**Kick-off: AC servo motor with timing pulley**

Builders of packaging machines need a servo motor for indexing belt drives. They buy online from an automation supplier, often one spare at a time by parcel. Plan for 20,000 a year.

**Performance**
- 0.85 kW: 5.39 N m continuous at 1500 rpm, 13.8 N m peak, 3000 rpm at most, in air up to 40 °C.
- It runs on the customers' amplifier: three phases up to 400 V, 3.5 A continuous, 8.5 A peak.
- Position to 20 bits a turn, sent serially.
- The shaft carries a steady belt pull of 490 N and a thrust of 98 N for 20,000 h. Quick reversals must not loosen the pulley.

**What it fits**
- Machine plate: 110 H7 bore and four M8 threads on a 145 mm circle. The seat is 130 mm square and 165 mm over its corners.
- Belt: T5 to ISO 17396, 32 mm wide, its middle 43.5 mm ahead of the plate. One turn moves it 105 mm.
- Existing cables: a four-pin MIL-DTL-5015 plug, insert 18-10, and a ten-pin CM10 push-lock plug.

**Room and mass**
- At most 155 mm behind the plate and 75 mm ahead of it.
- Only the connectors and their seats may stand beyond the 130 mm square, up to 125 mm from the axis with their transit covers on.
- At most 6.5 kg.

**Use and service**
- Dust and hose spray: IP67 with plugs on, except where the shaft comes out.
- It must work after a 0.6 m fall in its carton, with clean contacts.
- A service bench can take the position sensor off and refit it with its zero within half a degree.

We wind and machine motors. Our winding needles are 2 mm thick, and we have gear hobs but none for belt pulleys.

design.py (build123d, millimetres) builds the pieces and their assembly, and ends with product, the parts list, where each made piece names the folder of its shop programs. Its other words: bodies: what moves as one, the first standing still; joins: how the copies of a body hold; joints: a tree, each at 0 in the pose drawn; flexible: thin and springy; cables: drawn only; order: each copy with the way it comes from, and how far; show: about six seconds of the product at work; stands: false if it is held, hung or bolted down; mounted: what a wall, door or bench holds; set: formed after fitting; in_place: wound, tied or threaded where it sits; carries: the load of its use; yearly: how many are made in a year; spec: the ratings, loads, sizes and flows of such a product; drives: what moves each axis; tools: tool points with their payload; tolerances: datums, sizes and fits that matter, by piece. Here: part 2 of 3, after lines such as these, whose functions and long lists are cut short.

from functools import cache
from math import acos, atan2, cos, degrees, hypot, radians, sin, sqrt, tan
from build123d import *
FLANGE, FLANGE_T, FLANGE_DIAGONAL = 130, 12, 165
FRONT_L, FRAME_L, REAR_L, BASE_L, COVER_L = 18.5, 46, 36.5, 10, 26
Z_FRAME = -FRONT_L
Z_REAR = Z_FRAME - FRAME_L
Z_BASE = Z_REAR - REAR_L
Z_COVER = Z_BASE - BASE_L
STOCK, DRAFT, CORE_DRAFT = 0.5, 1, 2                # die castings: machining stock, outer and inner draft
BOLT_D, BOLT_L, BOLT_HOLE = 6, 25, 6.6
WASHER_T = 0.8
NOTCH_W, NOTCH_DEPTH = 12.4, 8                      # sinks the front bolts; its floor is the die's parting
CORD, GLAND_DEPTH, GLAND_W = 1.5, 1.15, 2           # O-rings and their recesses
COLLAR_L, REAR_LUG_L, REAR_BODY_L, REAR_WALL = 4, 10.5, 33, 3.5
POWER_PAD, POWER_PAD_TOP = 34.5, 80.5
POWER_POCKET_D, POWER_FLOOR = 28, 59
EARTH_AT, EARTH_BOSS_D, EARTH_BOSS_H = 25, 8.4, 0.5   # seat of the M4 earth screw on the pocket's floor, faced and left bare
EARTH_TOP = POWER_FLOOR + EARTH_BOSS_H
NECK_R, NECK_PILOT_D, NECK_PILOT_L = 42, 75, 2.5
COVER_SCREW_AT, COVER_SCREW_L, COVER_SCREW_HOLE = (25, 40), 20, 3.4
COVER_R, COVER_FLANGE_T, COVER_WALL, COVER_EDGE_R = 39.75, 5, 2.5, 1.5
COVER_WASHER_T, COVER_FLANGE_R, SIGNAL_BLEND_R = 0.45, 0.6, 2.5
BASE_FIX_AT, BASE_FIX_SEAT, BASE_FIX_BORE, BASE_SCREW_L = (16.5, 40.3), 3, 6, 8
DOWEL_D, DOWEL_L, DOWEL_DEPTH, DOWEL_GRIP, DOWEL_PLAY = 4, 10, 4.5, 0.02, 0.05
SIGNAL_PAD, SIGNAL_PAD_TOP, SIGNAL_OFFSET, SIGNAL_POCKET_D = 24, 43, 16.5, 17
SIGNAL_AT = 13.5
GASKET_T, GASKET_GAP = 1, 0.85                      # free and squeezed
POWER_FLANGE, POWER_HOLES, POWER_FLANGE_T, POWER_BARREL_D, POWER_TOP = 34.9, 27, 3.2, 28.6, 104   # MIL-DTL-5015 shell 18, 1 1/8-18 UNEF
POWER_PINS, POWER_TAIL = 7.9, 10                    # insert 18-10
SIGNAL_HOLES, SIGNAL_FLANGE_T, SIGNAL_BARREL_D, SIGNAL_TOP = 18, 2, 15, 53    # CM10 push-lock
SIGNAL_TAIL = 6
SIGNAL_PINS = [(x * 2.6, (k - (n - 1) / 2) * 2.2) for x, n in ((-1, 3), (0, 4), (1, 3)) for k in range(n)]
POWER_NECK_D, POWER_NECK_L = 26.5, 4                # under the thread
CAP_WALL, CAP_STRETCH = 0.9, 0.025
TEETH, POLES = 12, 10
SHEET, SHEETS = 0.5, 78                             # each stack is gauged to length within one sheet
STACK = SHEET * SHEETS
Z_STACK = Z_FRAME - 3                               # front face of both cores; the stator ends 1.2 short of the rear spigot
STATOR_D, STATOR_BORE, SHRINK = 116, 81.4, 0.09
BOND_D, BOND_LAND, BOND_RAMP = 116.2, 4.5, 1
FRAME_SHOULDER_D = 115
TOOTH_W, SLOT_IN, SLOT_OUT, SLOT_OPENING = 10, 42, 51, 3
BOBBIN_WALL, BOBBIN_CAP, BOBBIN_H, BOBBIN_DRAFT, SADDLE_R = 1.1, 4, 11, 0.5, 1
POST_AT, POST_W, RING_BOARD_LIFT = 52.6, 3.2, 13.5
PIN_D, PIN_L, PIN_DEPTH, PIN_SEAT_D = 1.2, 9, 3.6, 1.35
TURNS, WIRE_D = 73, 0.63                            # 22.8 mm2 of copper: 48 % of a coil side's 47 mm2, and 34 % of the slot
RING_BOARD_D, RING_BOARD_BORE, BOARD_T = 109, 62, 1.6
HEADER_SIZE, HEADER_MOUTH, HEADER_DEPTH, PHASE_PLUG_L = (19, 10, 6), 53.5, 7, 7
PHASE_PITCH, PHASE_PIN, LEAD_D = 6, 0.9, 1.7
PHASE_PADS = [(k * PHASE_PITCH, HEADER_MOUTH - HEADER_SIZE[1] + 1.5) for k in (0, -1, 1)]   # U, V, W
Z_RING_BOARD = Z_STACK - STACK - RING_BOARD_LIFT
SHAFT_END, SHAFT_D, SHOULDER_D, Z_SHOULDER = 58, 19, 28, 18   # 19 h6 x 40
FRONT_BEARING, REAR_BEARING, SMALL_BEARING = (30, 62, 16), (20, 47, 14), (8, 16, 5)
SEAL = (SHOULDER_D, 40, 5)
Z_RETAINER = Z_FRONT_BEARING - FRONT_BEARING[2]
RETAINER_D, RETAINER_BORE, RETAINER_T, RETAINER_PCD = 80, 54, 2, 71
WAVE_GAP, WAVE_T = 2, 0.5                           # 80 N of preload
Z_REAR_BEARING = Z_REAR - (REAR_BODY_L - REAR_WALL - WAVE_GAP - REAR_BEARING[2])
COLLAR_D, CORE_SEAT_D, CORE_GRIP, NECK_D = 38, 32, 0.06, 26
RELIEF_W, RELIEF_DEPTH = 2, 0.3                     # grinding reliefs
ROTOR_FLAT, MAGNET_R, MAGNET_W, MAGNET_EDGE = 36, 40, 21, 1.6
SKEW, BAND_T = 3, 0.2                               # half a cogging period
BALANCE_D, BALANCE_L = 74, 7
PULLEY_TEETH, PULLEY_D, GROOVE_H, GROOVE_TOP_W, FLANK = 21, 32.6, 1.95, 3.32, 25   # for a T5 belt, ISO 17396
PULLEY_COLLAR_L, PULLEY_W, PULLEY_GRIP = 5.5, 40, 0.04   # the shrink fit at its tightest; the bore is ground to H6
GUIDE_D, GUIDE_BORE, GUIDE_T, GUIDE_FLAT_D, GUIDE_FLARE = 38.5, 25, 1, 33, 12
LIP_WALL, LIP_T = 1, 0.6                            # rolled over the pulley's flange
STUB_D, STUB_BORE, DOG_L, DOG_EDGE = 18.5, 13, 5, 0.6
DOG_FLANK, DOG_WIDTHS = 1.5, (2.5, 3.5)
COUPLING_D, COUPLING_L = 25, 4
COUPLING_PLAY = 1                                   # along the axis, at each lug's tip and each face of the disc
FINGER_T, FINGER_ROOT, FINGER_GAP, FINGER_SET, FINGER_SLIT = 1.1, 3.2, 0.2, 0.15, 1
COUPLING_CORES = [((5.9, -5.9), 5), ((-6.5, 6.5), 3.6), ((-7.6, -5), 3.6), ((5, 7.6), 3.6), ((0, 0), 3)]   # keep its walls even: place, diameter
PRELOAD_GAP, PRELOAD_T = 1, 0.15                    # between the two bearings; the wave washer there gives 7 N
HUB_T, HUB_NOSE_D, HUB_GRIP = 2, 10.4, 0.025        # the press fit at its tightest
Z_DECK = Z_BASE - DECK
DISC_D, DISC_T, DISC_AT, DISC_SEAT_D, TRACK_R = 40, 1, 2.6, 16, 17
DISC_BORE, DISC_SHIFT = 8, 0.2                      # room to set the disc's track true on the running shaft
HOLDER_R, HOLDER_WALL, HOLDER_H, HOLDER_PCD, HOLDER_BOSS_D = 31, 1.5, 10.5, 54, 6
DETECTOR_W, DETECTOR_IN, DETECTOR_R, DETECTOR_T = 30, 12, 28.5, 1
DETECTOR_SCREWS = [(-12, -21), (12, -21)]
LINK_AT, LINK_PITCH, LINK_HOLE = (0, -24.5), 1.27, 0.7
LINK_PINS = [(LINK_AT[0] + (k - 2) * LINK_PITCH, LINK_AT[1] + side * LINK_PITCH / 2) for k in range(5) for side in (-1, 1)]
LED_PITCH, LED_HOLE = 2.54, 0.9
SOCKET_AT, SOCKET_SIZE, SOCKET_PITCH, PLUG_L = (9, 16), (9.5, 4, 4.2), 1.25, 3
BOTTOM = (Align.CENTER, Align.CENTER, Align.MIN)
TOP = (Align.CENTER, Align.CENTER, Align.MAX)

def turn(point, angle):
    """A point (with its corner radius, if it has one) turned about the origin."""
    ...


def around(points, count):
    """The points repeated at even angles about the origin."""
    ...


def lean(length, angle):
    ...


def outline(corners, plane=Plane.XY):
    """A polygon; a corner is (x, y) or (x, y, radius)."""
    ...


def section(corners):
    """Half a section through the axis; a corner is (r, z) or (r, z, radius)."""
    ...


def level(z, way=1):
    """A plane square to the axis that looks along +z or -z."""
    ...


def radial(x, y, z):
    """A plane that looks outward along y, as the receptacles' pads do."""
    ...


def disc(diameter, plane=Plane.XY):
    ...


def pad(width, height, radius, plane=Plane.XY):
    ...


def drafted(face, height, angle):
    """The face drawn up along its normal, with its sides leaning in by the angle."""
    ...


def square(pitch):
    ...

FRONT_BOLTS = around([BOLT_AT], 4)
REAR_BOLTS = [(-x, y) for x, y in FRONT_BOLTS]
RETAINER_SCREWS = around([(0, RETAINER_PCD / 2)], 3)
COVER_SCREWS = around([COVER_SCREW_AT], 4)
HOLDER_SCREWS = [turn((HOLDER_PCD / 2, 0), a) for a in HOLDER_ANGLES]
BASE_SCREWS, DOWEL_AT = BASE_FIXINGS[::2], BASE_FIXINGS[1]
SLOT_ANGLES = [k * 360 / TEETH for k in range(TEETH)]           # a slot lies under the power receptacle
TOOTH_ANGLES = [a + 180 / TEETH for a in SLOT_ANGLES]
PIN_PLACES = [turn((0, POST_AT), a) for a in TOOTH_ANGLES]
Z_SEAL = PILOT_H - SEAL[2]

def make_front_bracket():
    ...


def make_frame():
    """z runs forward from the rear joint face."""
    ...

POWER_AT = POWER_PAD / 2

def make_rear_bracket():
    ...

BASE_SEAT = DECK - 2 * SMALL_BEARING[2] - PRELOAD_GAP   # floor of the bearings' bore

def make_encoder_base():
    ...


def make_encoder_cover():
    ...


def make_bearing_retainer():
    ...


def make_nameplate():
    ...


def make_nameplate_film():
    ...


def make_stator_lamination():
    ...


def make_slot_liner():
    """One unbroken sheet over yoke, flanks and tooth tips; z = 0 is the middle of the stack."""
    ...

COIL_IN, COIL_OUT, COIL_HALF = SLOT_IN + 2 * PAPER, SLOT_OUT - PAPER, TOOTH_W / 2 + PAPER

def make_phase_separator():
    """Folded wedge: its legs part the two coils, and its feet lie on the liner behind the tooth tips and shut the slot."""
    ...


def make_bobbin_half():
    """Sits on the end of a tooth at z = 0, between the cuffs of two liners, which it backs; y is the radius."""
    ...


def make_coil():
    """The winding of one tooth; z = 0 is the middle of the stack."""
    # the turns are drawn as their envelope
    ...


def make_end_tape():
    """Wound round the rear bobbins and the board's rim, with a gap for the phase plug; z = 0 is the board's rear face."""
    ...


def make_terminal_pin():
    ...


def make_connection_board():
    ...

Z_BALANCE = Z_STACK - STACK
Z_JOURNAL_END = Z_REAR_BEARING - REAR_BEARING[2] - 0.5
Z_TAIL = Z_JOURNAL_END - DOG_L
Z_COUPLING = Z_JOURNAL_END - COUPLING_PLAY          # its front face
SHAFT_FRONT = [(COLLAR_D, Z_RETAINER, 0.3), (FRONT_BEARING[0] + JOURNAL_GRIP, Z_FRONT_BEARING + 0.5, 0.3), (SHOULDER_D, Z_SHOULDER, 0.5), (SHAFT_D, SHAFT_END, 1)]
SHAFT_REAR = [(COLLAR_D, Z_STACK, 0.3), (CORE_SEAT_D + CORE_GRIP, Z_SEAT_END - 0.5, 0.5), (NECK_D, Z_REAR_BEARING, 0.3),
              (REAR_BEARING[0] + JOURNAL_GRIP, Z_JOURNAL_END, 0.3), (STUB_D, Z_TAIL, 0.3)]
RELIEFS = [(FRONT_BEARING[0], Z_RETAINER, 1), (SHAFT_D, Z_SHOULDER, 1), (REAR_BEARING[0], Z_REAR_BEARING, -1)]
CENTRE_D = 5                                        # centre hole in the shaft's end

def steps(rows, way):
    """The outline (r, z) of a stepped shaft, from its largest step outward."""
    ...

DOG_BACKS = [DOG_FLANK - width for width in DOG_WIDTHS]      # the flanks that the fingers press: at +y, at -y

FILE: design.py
def dog_cuts():
    """What is taken from a shaft's end to leave its two lugs, with their lead-in; their root is at z = 0 and they point along +z."""
    with BuildPart() as cuts:
        Cylinder(STUB_D / 2 + 1, DOG_L, align=BOTTOM)
        for back, way in zip(DOG_BACKS, (1, -1)):
            lug = [(back, 0), (DOG_FLANK, 0), (DOG_FLANK, DOG_L - DOG_EDGE), (DOG_FLANK - DOG_EDGE, DOG_L), (back + DOG_EDGE, DOG_L), (back, DOG_L - DOG_EDGE)]
            extrude(section(lug), STUB_D, dir=(0, way, 0), mode=Mode.SUBTRACT)
        Cylinder(STUB_BORE / 2, DOG_L, align=BOTTOM)
    return cuts.part


def make_shaft():
    """z is the station."""
    with BuildPart() as shaft:
        revolve(section([(0, Z_TAIL), *steps(SHAFT_REAR, -1)[::-1], *steps(SHAFT_FRONT, 1), (CENTRE_D / 2, SHAFT_END),
                         (0, SHAFT_END - lean(CENTRE_D / 2, 60))]), Axis.Z)
        for d, z, way in RELIEFS:
            root = d / 2 - RELIEF_DEPTH
            revolve(section([(root, z), (d / 2 + 0.5, z), (d / 2 + 0.5, z + way * RELIEF_W), (root, z + way * RELIEF_W)]), Axis.Z, mode=Mode.SUBTRACT)
        add(Pos(0, 0, Z_JOURNAL_END) * Rot(0, 180, 0) * dog_cuts(), mode=Mode.SUBTRACT)
    return shaft.part


def rotor_corners():
    """Ten flats for the magnets, with a rib between each two."""
    side = MAGNET_W / 2 + 0.1
    return around([(side, ROTOR_FLAT + 1, 0.25), (side, ROTOR_FLAT), (-side, ROTOR_FLAT), (-side, ROTOR_FLAT + 1, 0.25)], POLES)


ROTOR_HOLES, ROTOR_HOLE_D = around([(0, 24.5)], 5), 10      # for stacking pins and balancing putty


def make_rotor_lamination():
    with BuildPart() as lamination:
        with BuildSketch():
            add(outline(rotor_corners()))
            Circle(CORE_SEAT_D / 2, mode=Mode.SUBTRACT)
            with Locations(*ROTOR_HOLES):
                Circle(ROTOR_HOLE_D / 2, mode=Mode.SUBTRACT)
        extrude(amount=SHEET)
    return lamination.part


def make_magnet():
    """A loaf that thins toward its edges; y is the radius."""
    crown = turn((0, MAGNET_R), -7)
    with BuildPart() as magnet:
        with BuildSketch():
            with BuildLine():
                Polyline(crown, (MAGNET_W / 2, ROTOR_FLAT + MAGNET_EDGE), (MAGNET_W / 2, ROTOR_FLAT),
                         (-MAGNET_W / 2, ROTOR_FLAT), (-MAGNET_W / 2, ROTOR_FLAT + MAGNET_EDGE), (-crown[0], crown[1]))
                ThreePointArc((-crown[0], crown[1]), (0, MAGNET_R), crown)
            make_face()
        extrude(amount=STACK / 2, dir=(0, 0, 1))
    return magnet.part


def ring(bore, outside, length, edge=0):
    with BuildPart() as part:
        Cylinder(outside / 2, length, align=BOTTOM)
        if bore:
            Hole(bore / 2)
        if edge:
            chamfer(part.edges().filter_by(GeomType.CIRCLE), edge)
    return part.part


def make_magnet_band():
    return ring(2 * MAGNET_R, 2 * (MAGNET_R + BAND_T), STACK)


def make_balance_ring():
    return ring(CORE_SEAT_D, BALANCE_D, BALANCE_L, 0.5)


MODULE = 1.5                                        # nearest stock hob to the belt's 5 / pi; flanks as involutes
PITCH_R, ROOT_R = MODULE * PULLEY_TEETH / 2, PULLEY_D / 2 - GROOVE_H
BASE_CIRCLE_R = PITCH_R * cos(radians(FLANK))
Z_TEETH_END = PULLEY_COLLAR_L + PULLEY_W
PULLEY_BORE = SHAFT_D - PULLEY_GRIP


def groove_half_angle(r):
    """Half the groove's width at radius r, in radians; its flanks are involutes, as the hob leaves them."""
    def involute(radius):
        a = acos(min(BASE_CIRCLE_R / radius, 1))
        return tan(a) - a
    return GROOVE_TOP_W / PULLEY_D - involute(PULLEY_D / 2) + involute(r)


def pulley_groove():
    flank = [turn((r, 0), degrees(groove_half_angle(r))) for r in (ROOT_R + 0.45, PULLEY_D / 2 - 0.6, PULLEY_D / 2 + 0.2)]
    floor = turn((ROOT_R, 0), degrees(groove_half_angle(ROOT_R)) - 1.5)
    with BuildSketch() as groove:
        with BuildLine():
            for side in (1, -1):
                ThreePointArc(*[(x, side * y) for x, y in flank])
                RadiusArc((floor[0], side * floor[1]), (flank[0][0], side * flank[0][1]), side * 0.6)
            Line(flank[2], (flank[2][0], -flank[2][1]))
            ThreePointArc(floor, (ROOT_R, 0), (floor[0], -floor[1]))
        make_face()
    return groove.sketch.face()


def pulley_section(rolled):
    """Half the pulley's section: with its lip rolled over the flange, or still upright."""
    seat, bore, top = GUIDE_BORE / 2 - 0.03, PULLEY_BORE / 2, Z_TEETH_END + GUIDE_T
    lip = ([(seat, top), (seat + 0.8, top), (seat + 0.8, top + LIP_T), (seat - LIP_WALL, top + LIP_T)] if rolled
           else [(seat, top + 1.15), (seat - LIP_WALL, top + 1.15)])
    return [(bore + 0.5, 0), (SHOULDER_D / 2 - 0.3, 0), (SHOULDER_D / 2, 0.3), (SHOULDER_D / 2, PULLEY_COLLAR_L),
            (PULLEY_D / 2 - 0.3, PULLEY_COLLAR_L), (PULLEY_D / 2, PULLEY_COLLAR_L + 0.3), (PULLEY_D / 2, Z_TEETH_END), (seat, Z_TEETH_END),
            *lip, (seat - LIP_WALL, top - 0.5), (bore + 0.3, top - 0.5), (bore, top - 0.8), (bore, 0.5)]


def make_pulley(rolled=True):
    with BuildPart() as pulley:
        revolve(section(pulley_section(rolled)), Axis.Z)
        with BuildSketch(level(PULLEY_COLLAR_L)):
            with PolarLocations(0, PULLEY_TEETH, 180 / PULLEY_TEETH):
                add(pulley_groove())
        extrude(amount=PULLEY_W, dir=(0, 0, 1), mode=Mode.SUBTRACT)
    return pulley.part


def guide_face(lift, reach):
    """One face of the pulley's flange, from the bend out to the radius reach."""
    bend = GUIDE_FLAT_D / 2 - lean(lift, GUIDE_FLARE / 2)
    return [(bend, lift, 4 - lift), (reach, lift + lean(reach - bend, GUIDE_FLARE))]


def make_pulley_flange():
    with BuildPart() as flange:
        revolve(section([(GUIDE_BORE / 2, 0), *guide_face(0, GUIDE_D / 2), *guide_face(GUIDE_T, GUIDE_D / 2)[::-1], (GUIDE_BORE / 2, GUIDE_T)]), Axis.Z)
    return flange.part


# ================================================================ encoder
def coupling_window(back, way):
    """The window for one of the motor's lugs, on the side way of y, round the finger that presses on the lug's back."""
    face, tip, end = back - FINGER_GAP, STUB_D / 2 + 0.1, STUB_D / 2 + 1.1
    rear, far = face - FINGER_T, face - FINGER_T - FINGER_SLIT
    corners = [(DOG_FLANK, FINGER_ROOT, 0.5), (DOG_FLANK, end, 0.5), (far, end, 0.5), (far, FINGER_ROOT + 0.6, 0.4), (rear, FINGER_ROOT + 0.6, 0.4),
               (rear, tip), (back + FINGER_SET, tip), (back + FINGER_SET, tip - 1.6), (face, tip - 2.6), (face, FINGER_ROOT, 0.5)]
    return [(x, way * y, *r) for x, y, *r in corners]


def make_coupling_disc():
    """Oldham disc. The motor's lugs enter two windows from the front, and the encoder's two more from behind; the fingers are drawn free."""
    windows = [coupling_window(back, way) for back, way in zip(DOG_BACKS, (1, -1))]
    windows += [[(-y, -x, *r) for x, y, *r in corners] for corners in windows]
    with BuildPart() as coupling:
        for way in (1, -1):
            add(drafted(disc(COUPLING_D, level(COUPLING_L / 2, way)), COUPLING_L / 2, DRAFT))
        for corners in windows:
            extrude(outline(corners), COUPLING_L, dir=(0, 0, 1), mode=Mode.SUBTRACT)
        for at, d in COUPLING_CORES:
            with Locations(at):
                Hole(d / 2)
    return coupling.part


Z_HUB_FACE = Z_TAIL - COUPLING_PLAY                 # root of the encoder's lugs
HUB_L = Z_HUB_FACE - (Z_BASE - BASE_SEAT)
ENCODER_TAIL = Z_DECK - Z_HUB_FACE
ENCODER_STEPS = [(DISC_SEAT_D, 0.6, 0.2), (10, 0, 0.1), (SMALL_BEARING[0] + 0.005, ENCODER_TAIL, 0.3)]
ENCODER_PILOT = [(DISC_SEAT_D, DISC_AT, 0.2), (DISC_BORE - 2 * DISC_SHIFT, DISC_AT + 2, 0.3)]
HUB_BORE = ENCODER_STEPS[-1][0] - HUB_GRIP
HUB_OUTSIDE = [(HUB_NOSE_D / 2 - 0.2, -HUB_L), (HUB_NOSE_D / 2, 0.2 - HUB_L), (HUB_NOSE_D / 2, -HUB_T), (STUB_D / 2 - 0.3, -HUB_T),
               (STUB_D / 2, 0.3 - HUB_T), (STUB_D / 2, DOG_L - 0.3), (STUB_D / 2 - 0.3, DOG_L)]


def make_encoder_shaft():
    """z runs rearward from the base's deck."""
    with BuildPart() as shaft:
        revolve(section([(0, ENCODER_TAIL), *steps(ENCODER_STEPS, -1)[::-1], *steps(ENCODER_PILOT, 1), (0, ENCODER_PILOT[-1][1])]), Axis.Z)
    return shaft.part


def make_coupling_hub():
    """Pressed on the encoder's shaft, it clamps both inner rings and their spacer against the shoulder; z = 0 is the root of its lugs."""
    with BuildPart() as hub:
        revolve(section([*HUB_OUTSIDE, (HUB_BORE / 2, DOG_L), (HUB_BORE / 2, 0.3 - HUB_L), (HUB_BORE / 2 + 0.3, -HUB_L)]), Axis.Z)
        add(dog_cuts(), mode=Mode.SUBTRACT)
    return hub.part


def make_code_disc():
    return ring(DISC_BORE, DISC_D, DISC_T)


EMITTER_AT, EMITTER_SEAT = (0, -TRACK_R), HOLDER_H - 1.2


def make_emitter_holder():
    """Dust ring between base and main board, with the emitter's seat over the code track."""
    floor = DISC_AT + DISC_T + 2.5
    with BuildPart() as holder:
        revolve(section([(HOLDER_R - HOLDER_WALL, HOLDER_H), (HOLDER_R, HOLDER_H), (HOLDER_R - lean(HOLDER_H, DRAFT), 0),
                         (HOLDER_R - HOLDER_WALL + lean(HOLDER_H, DRAFT), 0)]), Axis.Z)
        for x, y in HOLDER_SCREWS:
            add(drafted(Pos(x, y) * disc(HOLDER_BOSS_D + 0.6, level(HOLDER_H, -1)), HOLDER_H, DRAFT))
        # bridge from the ring to the emitter, with a window for the link
        inner, outer = TRACK_R - 2, HOLDER_R - HOLDER_WALL / 2
        edge = sqrt(outer ** 2 - 7 ** 2)
        add(drafted(outline([(-7, inner, 2), (7, inner, 2), (7, edge), (0, outer), (-7, edge)], level(HOLDER_H, -1)), 2.2, DRAFT))
        add(drafted(Pos(*EMITTER_AT) * disc(7, level(HOLDER_H, -1)), HOLDER_H - floor, DRAFT))
        add(drafted(Pos(*LINK_AT) * pad(9, 5, 1, level(HOLDER_H - 3)), 3, DRAFT), mode=Mode.SUBTRACT)
        with Locations((*EMITTER_AT, HOLDER_H)):
            CounterBoreHole(1.6, 2.1, HOLDER_H - EMITTER_SEAT)
        for x, y in HOLDER_SCREWS:
            add(drafted(Pos(x, y) * disc(3.1, level(0)), HOLDER_H, 0.5), mode=Mode.SUBTRACT)
    return holder.part


def detector_outline():
    with BuildSketch() as sketch:
        Circle(DETECTOR_R)
        with Locations((0, -DETECTOR_IN)):
            Rectangle(DETECTOR_W, DETECTOR_R, align=(Align.CENTER, Align.MAX), mode=Mode.INTERSECT)
    return sketch.sketch.face()


def make_detector_board():
    with BuildPart() as board:
        extrude(detector_outline(), DETECTOR_T, dir=(0, 0, 1))
        for places, d in ((DETECTOR_SCREWS, 2.2), (LINK_PINS, LINK_HOLE)):
            with Locations(*places):
                Hole(d / 2)
    return board.part


EMITTER_LEADS = [(EMITTER_AT[0] + side * LED_PITCH / 2, EMITTER_AT[1]) for side in (-1, 1)]


def make_main_board():
    with BuildPart() as board:
        Cylinder(HOLDER_R, BOARD_T, align=BOTTOM)
        for places, d in ((HOLDER_SCREWS, 2.7), (LINK_PINS, LINK_HOLE), (EMITTER_LEADS, LED_HOLE)):
            with Locations(*places):
                Hole(d / 2)
    return board.part


# ================================================================ bought parts
def bearing_ring(sizes, outer):
    """The inner ring with its raceway, or the outer ring with its seals and balls."""
    # the balls are drawn as the ring that they sweep
    bore, outside, width = sizes
    land, pitch_r, ball_r = 0.32 * (outside - bore), (bore + outside) / 4, 0.15 * (outside - bore)
    with BuildPart() as part:
        if outer:
            add(ring(outside - land, outside, width, 0.3))
            with Locations((0, 0, 0.03 * width), (0, 0, 0.89 * width)):
                add(ring(bore + land + 0.3, outside - land + 0.2, 0.08 * width))
            with Locations((0, 0, width / 2)):
                Torus(pitch_r, ball_r)
        else:
            add(ring(bore, bore + land, width, 0.3))
            with Locations((0, 0, width / 2)):
                Torus(pitch_r, ball_r + 0.03, mode=Mode.SUBTRACT)
    return part.part


def make_shaft_seal():
    bore, outside, width = SEAL[0] / 2, SEAL[1] / 2, SEAL[2]
    with BuildPart() as seal:
        revolve(section([(outside - 0.5, 0), (outside + 0.1, 0.8), (outside + 0.1, width - 0.3), (outside - 0.3, width), (bore + 0.8, width),
                         (bore, width - 0.2), (bore + 0.8, width - 1.5), (bore - 0.25, 1.8), (bore - 0.25, 1.4), (bore + 0.8, 0.6), (bore + 2, 0.6),
                         (bore + 2, width - 1.5), (outside - 1.8, width - 1.5), (outside - 1.8, 0)]), Axis.Z)
    return seal.part


def wave_washer(bore, outside, thickness, gap, into):
    """Three waves in that gap, drawn so far into the faces that they press on."""
    rise = (gap + 2 * into - thickness) / 2
    rims = [Edge.make_spline([(*turn((d / 2, 0), a), rise * (1 + cos(radians(3 * a))) - into) for a in range(0, 360, 10)], periodic=True)
            for d in (bore, outside)]
    with BuildPart() as spring:
        extrude(Face.make_surface_from_curves(*rims), thickness, dir=(0, 0, 1))
    return spring.part


def make_wave_spring():
    return wave_washer(REAR_BEARING[1] - 9, REAR_BEARING[1] - 1, WAVE_T, WAVE_GAP, 0.1)


def make_preload_washer():
    return wave_washer(SMALL_BEARING[1] - 2.8, SMALL_BEARING[1] - 0.2, PRELOAD_T, PRELOAD_GAP, 0.05)


def make_dowel():
    return ring(0, DOWEL_D, DOWEL_L, 0.4)


def o_ring(bore):
    with BuildPart() as part:
        Torus((bore + CORD) / 2, CORD / 2)
    return part.part


def socket_screw(d, length, head_d, head_h, key, flutes=0):
    with BuildPart() as screw:
        revolve(section([(0, -length), (0.4 * d, -length), (d / 2, 0.1 * d - length), (d / 2, 0), (head_d / 2, 0),
                         (head_d / 2, head_h, 0.12 * d), (0, head_h)]), Axis.Z)
        with BuildSketch(level(head_h)):
            RegularPolygon(key / 2, 6, major_radius=False)
        extrude(amount=-0.55 * head_h, mode=Mode.SUBTRACT)
        if flutes:
            with BuildSketch(level(0.2 * head_h)):
                with PolarLocations(head_d / 2, flutes):
                    Rectangle(0.25, 0.25, rotation=45)
            extrude(amount=0.6 * head_h, mode=Mode.SUBTRACT)
    return screw.part


def pan_screw(d, length, head_d, head_h, cross=True):
    with BuildPart() as screw:
        revolve(section([(0, -length), (0.38 * d, -length), (d / 2, 0.12 * d - length), (d / 2, 0), (head_d / 2, 0),
                         (head_d / 2, 0.8 * head_h, 0.5 * head_h), (0.25 * head_d, head_h), (0, head_h)]), Axis.Z)
        if cross:
            for angle in (0, 90):
                recess = [(-0.3 * head_d, head_h + 0.1), (0.3 * head_d, head_h + 0.1), (0.08 * head_d, 0.3 * head_h), (-0.08 * head_d, 0.3 * head_h)]
                extrude(Rot(0, 0, angle) * section(recess), 0.11 * d, both=True, mode=Mode.SUBTRACT)
        else:
            with BuildSketch(level(head_h)):
                RegularPolygon(d / 3, 6, major_radius=False)
            extrude(amount=-0.6 * head_h, mode=Mode.SUBTRACT)
    return screw.part


def square_flange(size, pitch, hole, bore):
    with BuildSketch() as sketch:
        RectangleRounded(size, size, (size - pitch) / 2 - 0.5)
        with Locations(*square(pitch)):
            Circle(hole / 2, mode=Mode.SUBTRACT)
        if bore:
            Circle(bore / 2, mode=Mode.SUBTRACT)
    return sketch.sketch.face()


def gasket(size, pitch, hole, bore):
    with BuildPart() as part:
        extrude(square_flange(size, pitch, hole, bore), GASKET_T / 2, both=True)
    return part.part


POWER_H = POWER_TOP - POWER_PAD_TOP - GASKET_GAP
SIGNAL_H = SIGNAL_TOP - SIGNAL_PAD_TOP - GASKET_GAP


def make_power_receptacle():
    with BuildPart() as receptacle:
        extrude(square_flange(POWER_FLANGE, POWER_HOLES, 3.2, 0), POWER_FLANGE_T)
        r, neck = POWER_BARREL_D / 2, POWER_FLANGE_T + POWER_NECK_L       # the thread is drawn plain
        revolve(section([(0, -5), (12.5, -5), (12.5, 0), (POWER_NECK_D / 2, 0), (POWER_NECK_D / 2, neck - 1), (r, neck), (r, POWER_H - 1), (r - 1, POWER_H),
                         (12.2, POWER_H), (12.2, POWER_H - 14.5), (0, POWER_H - 14.5)]), Axis.Z)
        with Locations((12, 0, POWER_H - 15)):
            Box(2.4, 1.6, 14, align=BOTTOM)         # key
        with Locations(*[(x, y, -POWER_TAIL) for x, y in square(POWER_PINS)]):
            Cylinder(1.8, 6, align=BOTTOM)          # solder cups
            Cylinder(1.2, POWER_TAIL + POWER_H - 3, align=BOTTOM)
    return receptacle.part


def make_signal_receptacle():
    with BuildPart() as receptacle:
        extrude(square_flange(SIGNAL_PAD, SIGNAL_HOLES, 2.7, 0), SIGNAL_FLANGE_T)
        r = SIGNAL_BARREL_D / 2
        revolve(section([(0, -3), (6, -3), (6, 0), (r, 0), (r, SIGNAL_H - 0.5), (r - 0.5, SIGNAL_H), (5.6, SIGNAL_H), (5.6, 3), (0, 3)]), Axis.Z)
        with Locations(*[(x, y, -SIGNAL_TAIL) for x, y in SIGNAL_PINS]):
            Cylinder(0.7, 4, align=BOTTOM)          # solder cups
            Cylinder(0.4, SIGNAL_TAIL + SIGNAL_H - 2, align=BOTTOM)
    return receptacle.part


def cap(barrel_d, height, dome, nub):
    """A dipped vinyl cap that grips the barrel; z = 0 is its rim."""
    inner = barrel_d / 2 * (1 - CAP_STRETCH)
    outer = inner + CAP_WALL
    with BuildPart() as part:
        with BuildSketch(Plane.XZ):
            with BuildLine():
                Polyline((inner, height - 0.5), (inner, 0), (outer, 0), (outer, height - 0.5))
                for r, top in ((outer, height + dome), (inner, height + dome - CAP_WALL)):
                    Bezier((r, height - 0.5), (r, top - 0.3 * dome), (0.65 * r, top), (0, top))
                Line((0, height + dome), (0, height + dome - CAP_WALL))
            make_face()
        revolve(axis=Axis.Z)
        revolve(section([(0, height + dome - 0.7), (nub, height + dome - 0.7), (0.2 * nub, height + dome + 0.15 * nub, 0.3 * nub), (0, height + dome + 0.15 * nub)]), Axis.Z)
    return part.part


TERMINAL_T, TERMINAL_L, TERMINAL_BARREL_R = 0.8, 9.5, 1.6


def make_earth_terminal():
    """Ring terminal with its crimp barrel."""
    with BuildPart() as terminal:
        with BuildSketch():
            Circle(4)
            Rectangle(6, 3, align=(Align.MIN, Align.CENTER))
            Circle(2.15, mode=Mode.SUBTRACT)
        extrude(amount=TERMINAL_T)
        extrude(disc(2 * TERMINAL_BARREL_R, Plane((TERMINAL_L, 0, TERMINAL_BARREL_R + 0.1), z_dir=(-1, 0, 0))), 4.5)
    return terminal.part


PHASE_NOSE = (HEADER_SIZE[0] - 2.4, HEADER_SIZE[2] - 2)


def make_phase_header():
    """Right-angle header; z = 0 is the connection board's rear face, and its mouth looks along +y."""
    w, depth, h = HEADER_SIZE
    with BuildPart() as header:
        with Locations((0, HEADER_MOUTH - depth / 2)):
            Box(w, depth, h, align=BOTTOM)
        with Locations((0, HEADER_MOUTH - HEADER_DEPTH / 2, h / 2)):
            Box(PHASE_NOSE[0], HEADER_DEPTH, PHASE_NOSE[1], mode=Mode.SUBTRACT)
            with Locations((PHASE_PITCH / 2, 0, PHASE_NOSE[1] / 2)):
                Box(1, HEADER_DEPTH, 1.6)           # key
        with Locations(*PHASE_PADS):
            Box(PHASE_PIN, PHASE_PIN, BOARD_T + 1.2, align=TOP)
    return header.part


def make_phase_plug():
    """It lies as its header does."""
    length, h = HEADER_DEPTH + PHASE_PLUG_L, HEADER_SIZE[2]
    with BuildPart() as plug:
        with Locations((0, HEADER_MOUTH - HEADER_DEPTH + length / 2, h / 2)):
            Box(PHASE_NOSE[0] + 0.04, length, PHASE_NOSE[1] - 0.1)
            chamfer(plug.edges().group_by(Axis.Y)[0], 0.4)
            with Locations((PHASE_PITCH / 2, 0, PHASE_NOSE[1] / 2)):
                Box(1.3, length, 1.9, mode=Mode.SUBTRACT)       # keyway
        latch = [(1, h - 1.2), (3, h - 1.2), (3, h + 0.1), (PHASE_PLUG_L, h + 0.5), (PHASE_PLUG_L, h + 1.3), (-4, h + 1), (-4, h + 0.1), (1, h + 0.1)]
        extrude(outline([(HEADER_MOUTH + y, z) for y, z in latch], Plane.YZ), 1.8, both=True)
    return plug.part


def make_emitter():
    """3 mm LED; z = 0 is the back of its flange."""
    with BuildPart() as led:
        revolve(section([(0, 0), (1.9, 0), (1.9, 1), (1.5, 1), (1.5, 5.16, 1.45), (0, 5.16)]), Axis.Z)
        with Locations(*[(side * LED_PITCH / 2, 0) for side in (-1, 1)]):
            Box(0.46, 0.5, 4, align=TOP)
    return led.part


LINK_SOCKET_H, LINK_PIN = 4.4, 0.4
LINK_MOUTH = HOLDER_H - DETECTOR_T - LINK_SOCKET_H


def make_board_link():
    """Stacking header; z = 0 is the detector board's top."""
    with BuildPart() as link:
        with Locations((*LINK_AT, 0), (*LINK_AT, LINK_MOUTH - 1.8)):
            Box(5 * LINK_PITCH, 3.4, 1.5, align=BOTTOM)
        with Locations(*[(x, y, -DETECTOR_T - 0.6) for x, y in LINK_PINS]):
            Box(LINK_PIN, LINK_PIN, DETECTOR_T + 0.6 + LINK_MOUTH + 2.7, align=BOTTOM)
    return link.part

def make_link_socket():
    """The header's socket under the main board; z = 0 is its mouth."""
    with BuildPart() as socket:
        with Locations(LINK_AT):
            Box(5 * LINK_PITCH + 0.4, 3, LINK_SOCKET_H, align=BOTTOM)
        with Locations(*LINK_PINS):
            Box(LINK_PIN, LINK_PIN, LINK_SOCKET_H + BOARD_T + 0.8, align=BOTTOM)
            Box(LINK_PIN - 0.02, LINK_PIN - 0.02, 3.4, align=BOTTOM, mode=Mode.SUBTRACT)
    return socket.part


def make_harness_socket():
    """Side-entry socket; its mouth looks along +y."""
    w, depth, h = SOCKET_SIZE
    with BuildPart() as socket:
        Box(w, depth, h, align=BOTTOM)
        with Locations((0, 0.5, 0.6)):
            Box(w - 3, depth - 1, h - 1.2, align=BOTTOM, mode=Mode.SUBTRACT)
    return socket.part


def make_harness_plug():
    w, depth, h = SOCKET_SIZE
    with BuildPart() as plug:
        with Locations((0, 0.5 + PLUG_L / 2, 0.6)):
            Box(w - 2.96, depth - 1 + PLUG_L, h - 1.2, align=BOTTOM)
        with Locations((0, depth / 2 + PLUG_L / 2, h - 0.6)):
            Box(3.5, PLUG_L, 0.9, align=BOTTOM)     # latch, which also keys it
    return plug.part


# ================================================================ the motor, lying with its shaft toward +x
AXIS_H = FLANGE / 2
MOTOR = Location(Plane((0, 0, AXIS_H), x_dir=(0, 1, 0), z_dir=(1, 0, 0)))


def forward(z, x=0, y=0):
    return MOTOR * Pos(x, y, z)


def rearward(z, x=0, y=0):
    return MOTOR * Pos(0, 0, z) * Rot(0, 180, 0) * Pos(x, y)


def spun(angle):
    return Rot(0, 0, angle)


POWER_SEAT = rearward(Z_REAR) * radial(0, POWER_PAD_TOP + GASKET_GAP, POWER_AT).location
SIGNAL_SEAT = rearward(Z_COVER) * radial(-SIGNAL_OFFSET, SIGNAL_PAD_TOP + GASKET_GAP, SIGNAL_AT).location
EARTH_SEAT = rearward(Z_REAR) * radial(0, EARTH_TOP, EARTH_AT).location
EARTH_TURN, EARTH_WASHER_T = -118, 0.5
EARTH_TERMINAL = EARTH_SEAT * Pos(0, 0, EARTH_WASHER_T) * spun(EARTH_TURN)
HEADER_SEAT = rearward(Z_RING_BOARD - BOARD_T)
SMALL_PLACES = [forward(Z_DECK + k * (SMALL_BEARING[2] + PRELOAD_GAP)) for k in (1, 0)]
Z_MAIN_BOARD = Z_DECK - HOLDER_H
SOCKET_SEAT = rearward(Z_MAIN_BOARD - BOARD_T, *SOCKET_AT) * spun(180)
Z_PLATE = Z_FRAME - FRAME_L / 2

if __name__ == "__main__":
    stator_lamination, rotor_lamination, magnet = make_stator_lamination(), make_rotor_lamination(), make_magnet()
    liner, bobbin, coil, separator, pin = make_slot_liner(), make_bobbin_half(), make_coil(), make_phase_separator(), make_terminal_pin()
    bolt, lock_washer = socket_screw(BOLT_D, BOLT_L, 10, 6, 5, flutes=40), ring(6.4, 10, WASHER_T, 0.15)
    cover_screw, cover_washer = socket_screw(3, COVER_SCREW_L, 5.5, 3, 2.5, flutes=24), ring(3.2, 5.5, COVER_WASHER_T, 0.1)
    base_screw, retainer_screw = socket_screw(3, BASE_SCREW_L, 5.5, 3, 2.5), pan_screw(3, 8, 5.7, 1.65, cross=False)
    power_screw, power_washer, signal_screw = pan_screw(3, 10, 5.6, 2.4), ring(3.2, 6, 0.5), pan_screw(2.5, 6, 5, 2.1)
    holder_screw, detector_screw = pan_screw(2.5, 16, 5, 2.1), pan_screw(2, 5, 4, 1.6)
    earth_washer = ring(4.3, 7, EARTH_WASHER_T, 0.1)
    small_inner, small_outer, neck_ring = bearing_ring(SMALL_BEARING, False), bearing_ring(SMALL_BEARING, True), o_ring(NECK_PILOT_D)
    assembly = Compound(children=[
        forward(0) * make_front_bracket(),  # Front bracket-1
        forward(Z_REAR) * make_frame(),  # Frame-1
        rearward(Z_REAR) * make_rear_bracket(),  # Rear bracket-1
        rearward(Z_BASE) * make_encoder_base(),  # Encoder base-1
        rearward(Z_COVER) * make_encoder_cover(),  # Encoder cover-1
        *[forward(WASHER_T - NOTCH_DEPTH, *p) * bolt for p in FRONT_BOLTS],  # Frame bolt
        *[rearward(Z_REAR - REAR_LUG_L - WASHER_T, *p) * bolt for p in REAR_BOLTS],  # Frame bolt
        *[forward(-NOTCH_DEPTH, *p) * lock_washer for p in FRONT_BOLTS],  # Lock washer
        *[rearward(Z_REAR - REAR_LUG_L, *p) * lock_washer for p in REAR_BOLTS],  # Lock washer
        *[rearward(Z_COVER - COVER_FLANGE_T - COVER_WASHER_T, *p) * cover_screw for p in COVER_SCREWS],  # Cover screw
        *[rearward(Z_COVER - COVER_FLANGE_T, *p) * cover_washer for p in COVER_SCREWS],  # Cover washer
        *[rearward(Z_BASE - BASE_FIX_SEAT, *p) * base_screw for p in BASE_SCREWS],  # Base screw
        rearward(Z_BASE + DOWEL_DEPTH, *DOWEL_AT) * make_dowel(),  # Dowel-1
        forward(Z_FRAME - GLAND_DEPTH / 2) * o_ring(FRAME_SHOULDER_D),  # Front O-ring-1
        forward(Z_REAR + GLAND_DEPTH / 2) * o_ring(STATOR_D),  # Rear O-ring-1
        forward(Z_BASE + GLAND_DEPTH / 2) * neck_ring,  # Encoder O-ring-1
        forward(Z_COVER - GLAND_DEPTH / 2) * neck_ring,  # Encoder O-ring-2
        forward(Z_PLATE) * make_nameplate(),  # Nameplate-1
        forward(Z_PLATE) * make_nameplate_film(),  # Nameplate film-1

        *[rearward(Z_STACK - k * SHEET) * stator_lamination for k in range(SHEETS)],  # Stator lamination
        *[rearward(Z_STACK - STACK / 2) * spun(a) * liner for a in SLOT_ANGLES],  # Slot liner
        *[forward(Z_STACK) * spun(-a) * bobbin for a in TOOTH_ANGLES],  # Bobbin half
        *[rearward(Z_STACK - STACK) * spun(a) * bobbin for a in TOOTH_ANGLES],  # Bobbin half
        *[rearward(Z_STACK - STACK / 2) * spun(a) * coil for a in TOOTH_ANGLES],  # Coil
        *[rearward(Z_STACK - STACK / 2) * spun(a) * separator for a in SLOT_ANGLES],  # Phase separator
        *[rearward(Z_STACK - STACK - BOBBIN_H + PIN_DEPTH, *p) * pin for p in PIN_PLACES],  # Terminal pin
        rearward(Z_RING_BOARD) * make_connection_board(),  # Connection board-1
        HEADER_SEAT * make_end_tape(),  # End tape-1
        HEADER_SEAT * make_phase_header(),  # Phase header-1
        HEADER_SEAT * make_phase_plug(),  # Phase plug-1

        forward(0) * make_shaft(),  # Shaft-1
        *[rearward(Z_STACK - k * SHEET) * spun(SKEW * (k >= SHEETS / 2)) * rotor_lamination for k in range(SHEETS)],  # Rotor lamination
        *[rearward(Z_STACK - row * STACK / 2) * spun(SKEW * row + k * 360 / POLES) * magnet for row in (0, 1) for k in range(POLES)],  # Magnet
        rearward(Z_STACK) * make_magnet_band(),  # Magnet band-1
        rearward(Z_BALANCE) * make_balance_ring(),  # Balance ring-1
        forward(Z_SHOULDER) * spun(90) * make_pulley(),  # Pulley-1
        forward(Z_SHOULDER + Z_TEETH_END) * make_pulley_flange(),  # Pulley flange-1
        forward(Z_RETAINER) * bearing_ring(FRONT_BEARING, False),  # Front bearing inner ring-1
        forward(Z_RETAINER) * bearing_ring(FRONT_BEARING, True),  # Front bearing outer ring-1
        rearward(Z_RETAINER) * make_bearing_retainer(),  # Bearing retainer-1
        *[rearward(Z_RETAINER - RETAINER_T, *p) * retainer_screw for p in RETAINER_SCREWS],  # Retainer screw
        rearward(Z_REAR_BEARING) * bearing_ring(REAR_BEARING, False),  # Rear bearing inner ring-1
        rearward(Z_REAR_BEARING) * bearing_ring(REAR_BEARING, True),  # Rear bearing outer ring-1
        rearward(Z_REAR_BEARING - REAR_BEARING[2]) * make_wave_spring(),  # Wave spring-1
        forward(Z_SEAL) * make_shaft_seal(),  # Shaft seal-1

        rearward(Z_COUPLING) * make_coupling_disc(),  # Coupling disc-1
        rearward(Z_DECK) * make_encoder_shaft(),  # Encoder shaft-1
        forward(Z_HUB_FACE) * spun(-90) * make_coupling_hub(),  # Coupling hub-1
        *[place * small_inner for place in SMALL_PLACES],  # Encoder bearing inner ring
        *[place * small_outer for place in SMALL_PLACES],  # Encoder bearing outer ring
        forward(Z_DECK + SMALL_BEARING[2]) * ring(SMALL_BEARING[0] + 0.05, 10, PRELOAD_GAP),  # Bearing spacer-1
        forward(Z_DECK + SMALL_BEARING[2]) * make_preload_washer(),  # Preload washer-1
        rearward(Z_DECK - DISC_AT) * make_code_disc(),  # Code disc-1
        rearward(Z_DECK) * make_detector_board(),  # Detector board-1
        *[rearward(Z_DECK - DETECTOR_T, *p) * detector_screw for p in DETECTOR_SCREWS],  # Detector screw
        rearward(Z_DECK - DETECTOR_T) * make_board_link(),  # Board link-1
        rearward(Z_MAIN_BOARD + LINK_SOCKET_H) * make_link_socket(),  # Link socket-1
        rearward(Z_DECK) * make_emitter_holder(),  # Emitter holder-1
        forward(Z_DECK - EMITTER_SEAT - 1, *EMITTER_AT) * make_emitter(),  # Emitter-1
        rearward(Z_MAIN_BOARD) * make_main_board(),  # Main board-1
        *[rearward(Z_MAIN_BOARD - BOARD_T, *p) * holder_screw for p in HOLDER_SCREWS],  # Holder screw
        SOCKET_SEAT * make_harness_socket(),  # Harness socket-1
        SOCKET_SEAT * make_harness_plug(),  # Harness plug-1

        POWER_SEAT * Pos(0, 0, -GASKET_GAP / 2) * gasket(POWER_FLANGE, POWER_HOLES, 3.2, POWER_POCKET_D),  # Power gasket-1
        POWER_SEAT * make_power_receptacle(),  # Power receptacle-1
        *[POWER_SEAT * Pos(*p, POWER_FLANGE_T) * power_washer for p in square(POWER_HOLES)],  # Power washer
        *[POWER_SEAT * Pos(*p, POWER_FLANGE_T + 0.5) * power_screw for p in square(POWER_HOLES)],  # Power screw
        POWER_SEAT * Pos(0, 0, POWER_FLANGE_T + POWER_NECK_L) * cap(POWER_BARREL_D, POWER_H - POWER_FLANGE_T - POWER_NECK_L, 5, 4.5),  # Power cap-1
        EARTH_TERMINAL * make_earth_terminal(),  # Earth terminal-1
        *[EARTH_SEAT * Pos(0, 0, z) * earth_washer for z in (0, EARTH_WASHER_T + TERMINAL_T)],  # Earth washer
        EARTH_SEAT * Pos(0, 0, TERMINAL_T + 2 * EARTH_WASHER_T) * pan_screw(4, 8, 8, 3.1),  # Earth screw-1
        SIGNAL_SEAT * Pos(0, 0, -GASKET_GAP / 2) * gasket(SIGNAL_PAD, SIGNAL_HOLES, 2.7, SIGNAL_POCKET_D),  # Signal gasket-1
        SIGNAL_SEAT * make_signal_receptacle(),  # Signal receptacle-1
        *[SIGNAL_SEAT * Pos(*p, SIGNAL_FLANGE_T) * signal_screw for p in square(SIGNAL_HOLES)],  # Signal screw
        SIGNAL_SEAT * Pos(0, 0, SIGNAL_FLANGE_T + 0.5) * cap(SIGNAL_BARREL_D, SIGNAL_H - SIGNAL_FLANGE_T - 0.5, 4, 2.5),  # Signal cap-1
    ])


# ================================================================ wiring
AHEAD, BEHIND, ABOVE = [1, 0, 0], [-1, 0, 0], [0, 0, 1]


def wire(d, colour, place, stops):
    """A lead through stops (point, direction), given in the frame that place stands for."""
    origin = place.position
    return {"d": d, "finish": colour, "through": [
        ["housing", list((place * Pos(*point)).position), list(((place * Pos(*way)).position - origin).normalized())] for point, way in stops]}


def on_circle(centre, r, angle, z, sense=1):
    """A stop on a circle about the centre, heading along it."""
    x, y = turn((r, 0), angle)
    return (centre[0] + x, centre[1] + y, z), (-sense * y, sense * x, 0)


# The power receptacle comes wired, with its plug and earth terminal crimped on. Its leads are long enough to hold it beside the pad while
# these are fitted, and one turn of it coils them into the pocket. Places there: along the axis and across from the middle, height above the floor.
POCKET = rearward(Z_REAR) * radial(0, POWER_FLOOR, POWER_AT).location
CUP_H = POWER_PAD_TOP + GASKET_GAP - POWER_TAIL - POWER_FLOOR
CUPS = {pin: (row * POWER_PINS / 2, side * POWER_PINS / 2, CUP_H) for pin, side, row in (("A", -1, -1), ("B", 1, -1), ("C", 1, 1), ("D", -1, 1))}
LOOPS = {
    "A": [(-7.4, 3.4, 11.6), (-6, 9.4, 15.4), (-1, 12.2, 16.2), (6, 10.2, 14.4), (11.4, -6, 6), (2.2, -11.4, 6.6)],
    "B": [(-8.8, -1.4, 11.8), (-8.4, 8.8, 12), (0.8, 12.2, 7.8), (10.8, 8, 7), (10, -1, 6.6), (0.6, -3.4, 7.6)],
    "C": [(0.8, 5.6, 8.6), (10.2, 1.4, 11.8), (11.2, -5.8, 11.2), (6, -9.8, 8), (-0.2, -6.4, 5.6), (-1.4, 0.4, 7.6)],
    "D": [(-1.2, -12, 4), (-6.2, -10.8, 7.4), (-8.6, 0.4, 15), (-3.6, 8.8, 15.8), (6, 11.6, 10.6), (10, 3.2, 8.2)],
}


def power_lead(colour, start, heading, contact):
    """From the plug or the earth terminal in a turn to its solder cup."""
    points = [Vector(p) for p in (start, *LOOPS[contact], CUPS[contact])]
    ways = [(b - here).normalized() + (here - a).normalized() for a, here, b in zip(points, points[1:], points[2:])]
    last = (points[-1] - points[-2]).normalized()
    ways = [Vector(heading), *ways, 2 * last - ways[-1].normalized()]
    return wire(LEAD_D, colour, POCKET, [(tuple(p), tuple(w)) for p, w in zip(points, ways)])


def phase_lead(colour, pad_at, contact):
    start = (Z_REAR - Z_RING_BOARD + BOARD_T + HEADER_SIZE[2] / 2 - POWER_AT, pad_at[0], HEADER_MOUTH + PHASE_PLUG_L - POWER_FLOOR)
    return power_lead(colour, start, (0, 0, 1), contact)


def earth_lead():
    start = (POCKET.inverse() * EARTH_TERMINAL * Pos(TERMINAL_L, 0, TERMINAL_BARREL_R + 0.1)).position
    return power_lead("green plastic", tuple(start), (*turn((1, 0), EARTH_TURN), 0), "D")


def harness_lead(k, colour, contact):
    """From way k of the plug in a loop behind the main board, which lets the cover come off, to its contact."""
    x, y = SOCKET_AT[0] + (2 - k) * SOCKET_PITCH, SOCKET_AT[1] - SOCKET_SIZE[1] / 2 - PLUG_L
    z, loft_z = Z_COVER - Z_MAIN_BOARD + BOARD_T + SOCKET_SIZE[2] / 2, 20.5
    along, across = SIGNAL_PINS[contact]
    centre = ((SOCKET_AT[0] - SIGNAL_OFFSET) / 2, -4)
    r = x - centre[0]
    return wire(0.9, colour, rearward(Z_COVER), [
        ((x, y, z), (0, -1, 0)), *[on_circle(centre, r, a, loft_z, -1) for a in (0, -90, -180)], ((centre[0] - r, 20, loft_z), (0, 1, 0)),
        ((across - SIGNAL_OFFSET, SIGNAL_PAD_TOP + GASKET_GAP - SIGNAL_TAIL, SIGNAL_AT + along), (0, 1, 0))])


def coil_tail(angle):
    """From the coil over the bobbin's cheek to its pin."""
    return wire(WIRE_D, "copper", rearward(Z_STACK - STACK) * spun(angle), [
        ((0, COIL_IN + 1, BOBBIN_H - 2.5), (0, 0.5, 1)), ((0, SLOT_OUT - 2, BOBBIN_H + 0.9), (0, 1, 0.1)), ((0, POST_AT - PIN_D / 2, BOBBIN_H + 1.1), (0, 1, 0))])


def crossover(angle):
    """The unbroken wire from one coil of a pair to the other, past the separator's front end."""
    return wire(WIRE_D, "copper", forward(Z_STACK) * spun(angle), [
        ((-4, 47, 7.8), (1, 0, -0.7)), ((0, 47, 6.5), (1, 0, 0)), ((4, 47, 7.8), (1, 0, 0.7))])


def copies(name, last, first=1):
    return [f"{name}-{k}" for k in range(first, last + 1)]


def put(names, way, travel):
    return {"put": [names] if isinstance(names, str) else names, "from": way, "travel": travel}


def made(folder, material, finish):
    return {"folder": folder, "material": material, "finish": finish}


def bought(name, finish, material, grams=None, **more):
    return {"bought": name, "finish": finish, "material": material, **({"grams": grams} if grams else {}), **more}


STATOR_SHEETS, ROTOR_SHEETS, MAGNETS = copies("Stator lamination", SHEETS), copies("Rotor lamination", SHEETS), copies("Magnet", 2 * POLES)
COILS, PINS, SEPARATORS = copies("Coil", TEETH), copies("Terminal pin", TEETH), copies("Phase separator", TEETH)
LINERS = copies("Slot liner", TEETH)
ON_LAND = round(BOND_LAND / SHEET)                  # sheets on each of the frame's two lands
IN_BOND = ON_LAND + round(BOND_RAMP / SHEET)
FRONT_BOBBINS, REAR_BOBBINS = copies("Bobbin half", TEETH), copies("Bobbin half", 2 * TEETH, TEETH + 1)
SMALL_INNER, SMALL_OUTER = copies("Encoder bearing inner ring", 2), copies("Encoder bearing outer ring", 2)
RATED_TORQUE, PEAK_TORQUE, TOP_RPM, RADIAL_LOAD, AXIAL_LOAD = 5.39, 13.8, 3000, 490, 98
BELT_LINE = [Z_SHOULDER + PULLEY_COLLAR_L + PULLEY_W / 2, 0, AXIS_H]

product = {
    "name": "AC servo motor 0.85 kW, 130 frame, with timing pulley",
    "yearly": 20000,
    "pieces": {
        "Front bracket": made("front_bracket", "aluminium A380", "black paint"),
        "Frame": made("frame", "aluminium 6063-T6", "black paint"),
        "Rear bracket": made("rear_bracket", "aluminium A380", "black paint"),
        "Encoder base": made("encoder_base", "aluminium A380", "black paint"),
        "Encoder cover": made("encoder_cover", "aluminium A380", "black paint"),
        "Bearing retainer": made("bearing_retainer", "structural steel S355", "zinc steel"),
        "Nameplate": made("nameplate", "PET", "#d9dbea plastic"),
        "Nameplate film": made("nameplate_film", "PET", "clear"),
        "Stator lamination": made("stator_lamination", "electrical steel M400-50A", "steel"),
        "Bobbin half": made("bobbin_half", "PPS-GF40", "#d8c9a0 plastic"),
        "Slot liner": made("slot_liner", "PET", "#efe6cf plastic"),
        "Phase separator": made("phase_separator", "PET", "#efe6cf plastic"),
        "Connection board": made("connection_board", "FR4", "green plastic"),
        "Shaft": made("shaft", "steel C45", "steel"),
        "Rotor lamination": made("rotor_lamination", "electrical steel M400-50A", "steel"),
        "Balance ring": made("balance_ring", "free-cutting steel 11SMnPb30", "steel"),
        "Pulley": {**made("pulley", "steel C45", "#525c86 steel"), "set": True},             # bare steel, blued by the heat of its shrink fit
        "Pulley flange": made("pulley_flange", "steel DC01", "blackened steel"),
        "Coupling disc": {**made("coupling_disc", "PPSU", "#d9b877 plastic"), "flexible": True},
        "Coupling hub": made("coupling_hub", "stainless steel 303", "stainless steel"),
        "Encoder shaft": made("encoder_shaft", "stainless steel 303", "stainless steel"),
        "Emitter holder": made("emitter_holder", "PBT-GF30", "black plastic"),
        "Detector board": made("detector_board", "FR4", "green plastic"),
        "Main board": made("main_board", "FR4", "green plastic"),
        "Coil": bought(f"enamelled copper wire {WIRE_D} mm, class H, {TURNS} turns", "copper", "copper", 27),
        "Terminal pin": bought(f"tinned brass terminal pin {PIN_D} x {PIN_L}", "tin", "brass", 0.1),
        "End tape": bought("aramid insulating tape, class H, 0.25 x 18", "#efe6cf plastic", "aramid", 1.4),
        "Phase header": bought("keyed right-angle power header, 3 ways at 6 mm, 600 V 10 A, 150 C", "black plastic", "PPS-GF40", 1.6),
        "Phase plug": bought("keyed crimp plug with latch, 3 ways at 6 mm, 600 V 10 A, 150 C", "black plastic", "PPS-GF40", 1.5),
        "Magnet": bought("sintered NdFeB loaf magnet N42SH 21 x 19.5 x 4, nickel plated", "nickel", "neodymium", 10),
        "Magnet band": bought("aramid banding tape with epoxy, 0.2 mm", "#d6c26a plastic", "aramid", 2.8),
        "Front bearing inner ring": bought("ball bearing 6206-2RS, 30 x 62 x 16", "steel", "bearing steel 100Cr6", 55),
        "Front bearing outer ring": bought("ball bearing 6206-2RS, 30 x 62 x 16", "steel", "bearing steel 100Cr6", 145),
        "Rear bearing inner ring": {"bought": "BEARING 6204"},                          # sealed and greased, 2RS
        "Rear bearing outer ring": {"bought": "BEARING 6204"},
        "Encoder bearing inner ring": {"bought": "BEARING 688"},
        "Encoder bearing outer ring": {"bought": "BEARING 688"},
        "Wave spring": bought("wave spring washer 46 x 38 x 0.5 for bearing 6204, free height 3.4", "blackened steel", "spring steel", 2.1, flexible=True),
        "Preload washer": bought("wave spring washer 15.8 x 13.2 x 0.15 for bearing 688, free height 1.6", "blackened steel", "spring steel", 0.07, flexible=True),
        "Bearing spacer": bought("ground spacer ring 8 x 10 x 1", "steel", "steel", 0.2),
        "Dowel": {"bought": f"ISO2338 {DOWEL_D}x{DOWEL_L}"},
        "Shaft seal": bought("rotary shaft seal 28 x 40 x 5 FKM", "black rubber", "rubber FKM", 6),
        "Front O-ring": {"bought": f"ORING {FRAME_SHOULDER_D}x{CORD}", "material": "rubber NBR"},
        "Rear O-ring": {"bought": f"ORING {STATOR_D}x{CORD}", "material": "rubber NBR"},
        "Encoder O-ring": {"bought": f"ORING {NECK_PILOT_D}x{CORD}", "material": "rubber NBR"},
        "Code disc": bought("chrome-on-glass code disc 40 x 8 x 1, 2048 lines with index and pole tracks", "clear", "glass", 3),
        "Emitter": {"bought": "LED 3", "finish": "clear"},                              # infrared, 125 C, with a collimating lens
        "Board link": bought("stacking pin header 2 x 5, 1.27 mm pitch", "black plastic", "PBT-GF30", 0.4),
        "Link socket": bought("socket strip 2 x 5, 1.27 mm pitch, 4.4 high", "black plastic", "PBT-GF30", 0.2),
        "Harness socket": bought("JST GH header SM05B-GHS-TB, 5 ways", "white plastic", "PA6", 0.2),
        "Harness plug": bought("JST GH plug GHR-05V-S, 5 ways", "white plastic", "PBT-GF30", 0.1),
        "Power receptacle": bought("box receptacle MS3102A18-10P, 4 pins, 500 V 23 A", "#22222c paint", "aluminium", 30),
        "Signal receptacle": bought("push-lock receptacle CM10-R10P, 10 pins", "#22222c paint", "zinc", 10),
        "Power gasket": bought("flange gasket for shell size 18, 1 mm NBR", "black rubber", "rubber NBR", 0.7),
        "Signal gasket": bought("flange gasket for CM10, 1 mm NBR", "black rubber", "rubber NBR", 0.4),
        "Power cap": bought("soft vinyl dust cap 27.9 x 20", "black plastic", "TPE", 3),
        "Signal cap": bought("soft vinyl dust cap 14.6 x 10", "black plastic", "TPE", 0.8),
        "Earth terminal": bought("ring terminal M4, 1.25 mm2", "tin", "copper", 0.7),
        "Earth washer": bought("serrated safety washer S4, 4.3 x 7", "zinc steel", "spring steel", 0.1),
        "Frame bolt": {"bought": f"ISO4762 M6x{BOLT_L}", "finish": "blackened steel"},
        "Lock washer": bought("serrated safety washer S6, 6.4 x 10", "blackened steel", "spring steel", 0.3),
        "Cover washer": bought("serrated safety washer S3, 3.2 x 5.5", "blackened steel", "spring steel", 0.05),
        # The screws from here on, but for the earth screw, carry a thread-locking patch; it is not listed as a join
        "Cover screw": {"bought": f"ISO4762 M3x{COVER_SCREW_L}", "finish": "blackened steel"},
        "Base screw": {"bought": f"ISO4762 M3x{BASE_SCREW_L}", "finish": "blackened steel"},
        "Retainer screw": {"bought": "ISO7380 M3x8"},
        "Power screw": {"bought": "ISO7045 M3x10", "finish": "zinc steel"},
        "Power washer": bought("small washer ISO 7092 M3, captive on its screw", "zinc steel", "steel", 0.1),
        "Signal screw": {"bought": "ISO7045 M2.5x6", "finish": "zinc steel"},
        "Earth screw": {"bought": "ISO7045 M4x8", "finish": "zinc steel"},
        "Holder screw": {"bought": "ISO7045 M2.5x16", "finish": "zinc steel"},
        "Detector screw": {"bought": "ISO7045 M2x5", "finish": "zinc steel"},
    },
    "bodies": {
        "housing": ["Front bracket-1"],
        "rotor": ["Shaft-1", *ROTOR_SHEETS, *MAGNETS, "Magnet band-1", "Balance ring-1", "Pulley-1", "Pulley flange-1", "Front bearing inner ring-1",
                  "Rear bearing inner ring-1", "Coupling disc-1", "Coupling hub-1", "Encoder shaft-1", *SMALL_INNER, "Bearing spacer-1", "Code disc-1"],
    },
    "joins": [
        # each stack is baked into one block by the bonding varnish on its sheets
        *[[a, b, "glue"] for sheets in (STATOR_SHEETS, ROTOR_SHEETS) for a, b in zip(sheets, sheets[1:])],
        *[[sheet, "Frame-1", "press"] for sheet in STATOR_SHEETS[:ON_LAND] + STATOR_SHEETS[-ON_LAND:]],     # shrunk on
        *[[sheet, "Frame-1", "glue"] for sheet in STATOR_SHEETS[IN_BOND:-IN_BOND]],
        *[[sheet, "Shaft-1", "press"] for sheet in ROTOR_SHEETS],       # on the knurl
        # impregnating varnish bonds liners, bobbins, coils, separators and tape
        *[[liner, coil, "glue"] for liner, coil in zip(LINERS, COILS)],
        *[[b, STATOR_SHEETS[0], "glue"] for b in FRONT_BOBBINS],
        *[[b, STATOR_SHEETS[-1], "glue"] for b in REAR_BOBBINS],
        *[[c, b, "glue"] for halves in (FRONT_BOBBINS, REAR_BOBBINS) for c, b in zip(COILS, halves)],
        *[[s, c, "glue"] for s, c in zip(SEPARATORS, COILS)],
        *[[p, b, "glue"] for p, b in zip(PINS, REAR_BOBBINS)],          # epoxy; the filled PPS is too brittle for a press fit
        *[[p, "Connection board-1", "solder"] for p in PINS],
        ["End tape-1", "Connection board-1", "glue"],
        ["Phase header-1", "Connection board-1", "solder"],
        ["Phase plug-1", "Phase header-1", "press"],                    # sprung contacts and a thumb latch
        ["Dowel-1", "Rear bracket-1", "press"],
        *[[m, ROTOR_SHEETS[k // POLES * SHEETS // 2 + SHEETS // 4], "glue"] for k, m in enumerate(MAGNETS)],
        *[[m, "Magnet band-1", "glue"] for m in MAGNETS],
        ["Balance ring-1", "Shaft-1", "press"],
        ["Front bearing inner ring-1", "Shaft-1", "press"],
        ["Rear bearing inner ring-1", "Shaft-1", "press"],
        ["Pulley-1", "Shaft-1", "press"],                               # shrunk on
        ["Pulley-1", "Pulley flange-1", "stake"],
        ["Shaft seal-1", "Front bracket-1", "press"],
        *[[r, "Encoder shaft-1", "press"] for r in SMALL_INNER],
        ["Coupling hub-1", "Encoder shaft-1", "press"],
        *[[r, "Encoder base-1", "glue"] for r in SMALL_OUTER],          # cures while the wave washer presses them apart
        ["Code disc-1", "Encoder shaft-1", "glue"],                     # by its face, cured by ultraviolet light once it runs true
        ["Emitter-1", "Main board-1", "solder"],
        ["Board link-1", "Detector board-1", "solder"],
        ["Link socket-1", "Main board-1", "solder"],
        ["Board link-1", "Link socket-1", "press"],                     # sprung contacts
        ["Harness socket-1", "Main board-1", "solder"],
        ["Harness plug-1", "Harness socket-1", "press"],                # sprung contacts and a thumb latch
        ["Power cap-1", "Power receptacle-1", "press"],
        ["Signal cap-1", "Signal receptacle-1", "press"],
        ["Nameplate-1", "Frame-1", "glue"],
        ["Nameplate film-1", "Nameplate-1", "glue"],
    ],
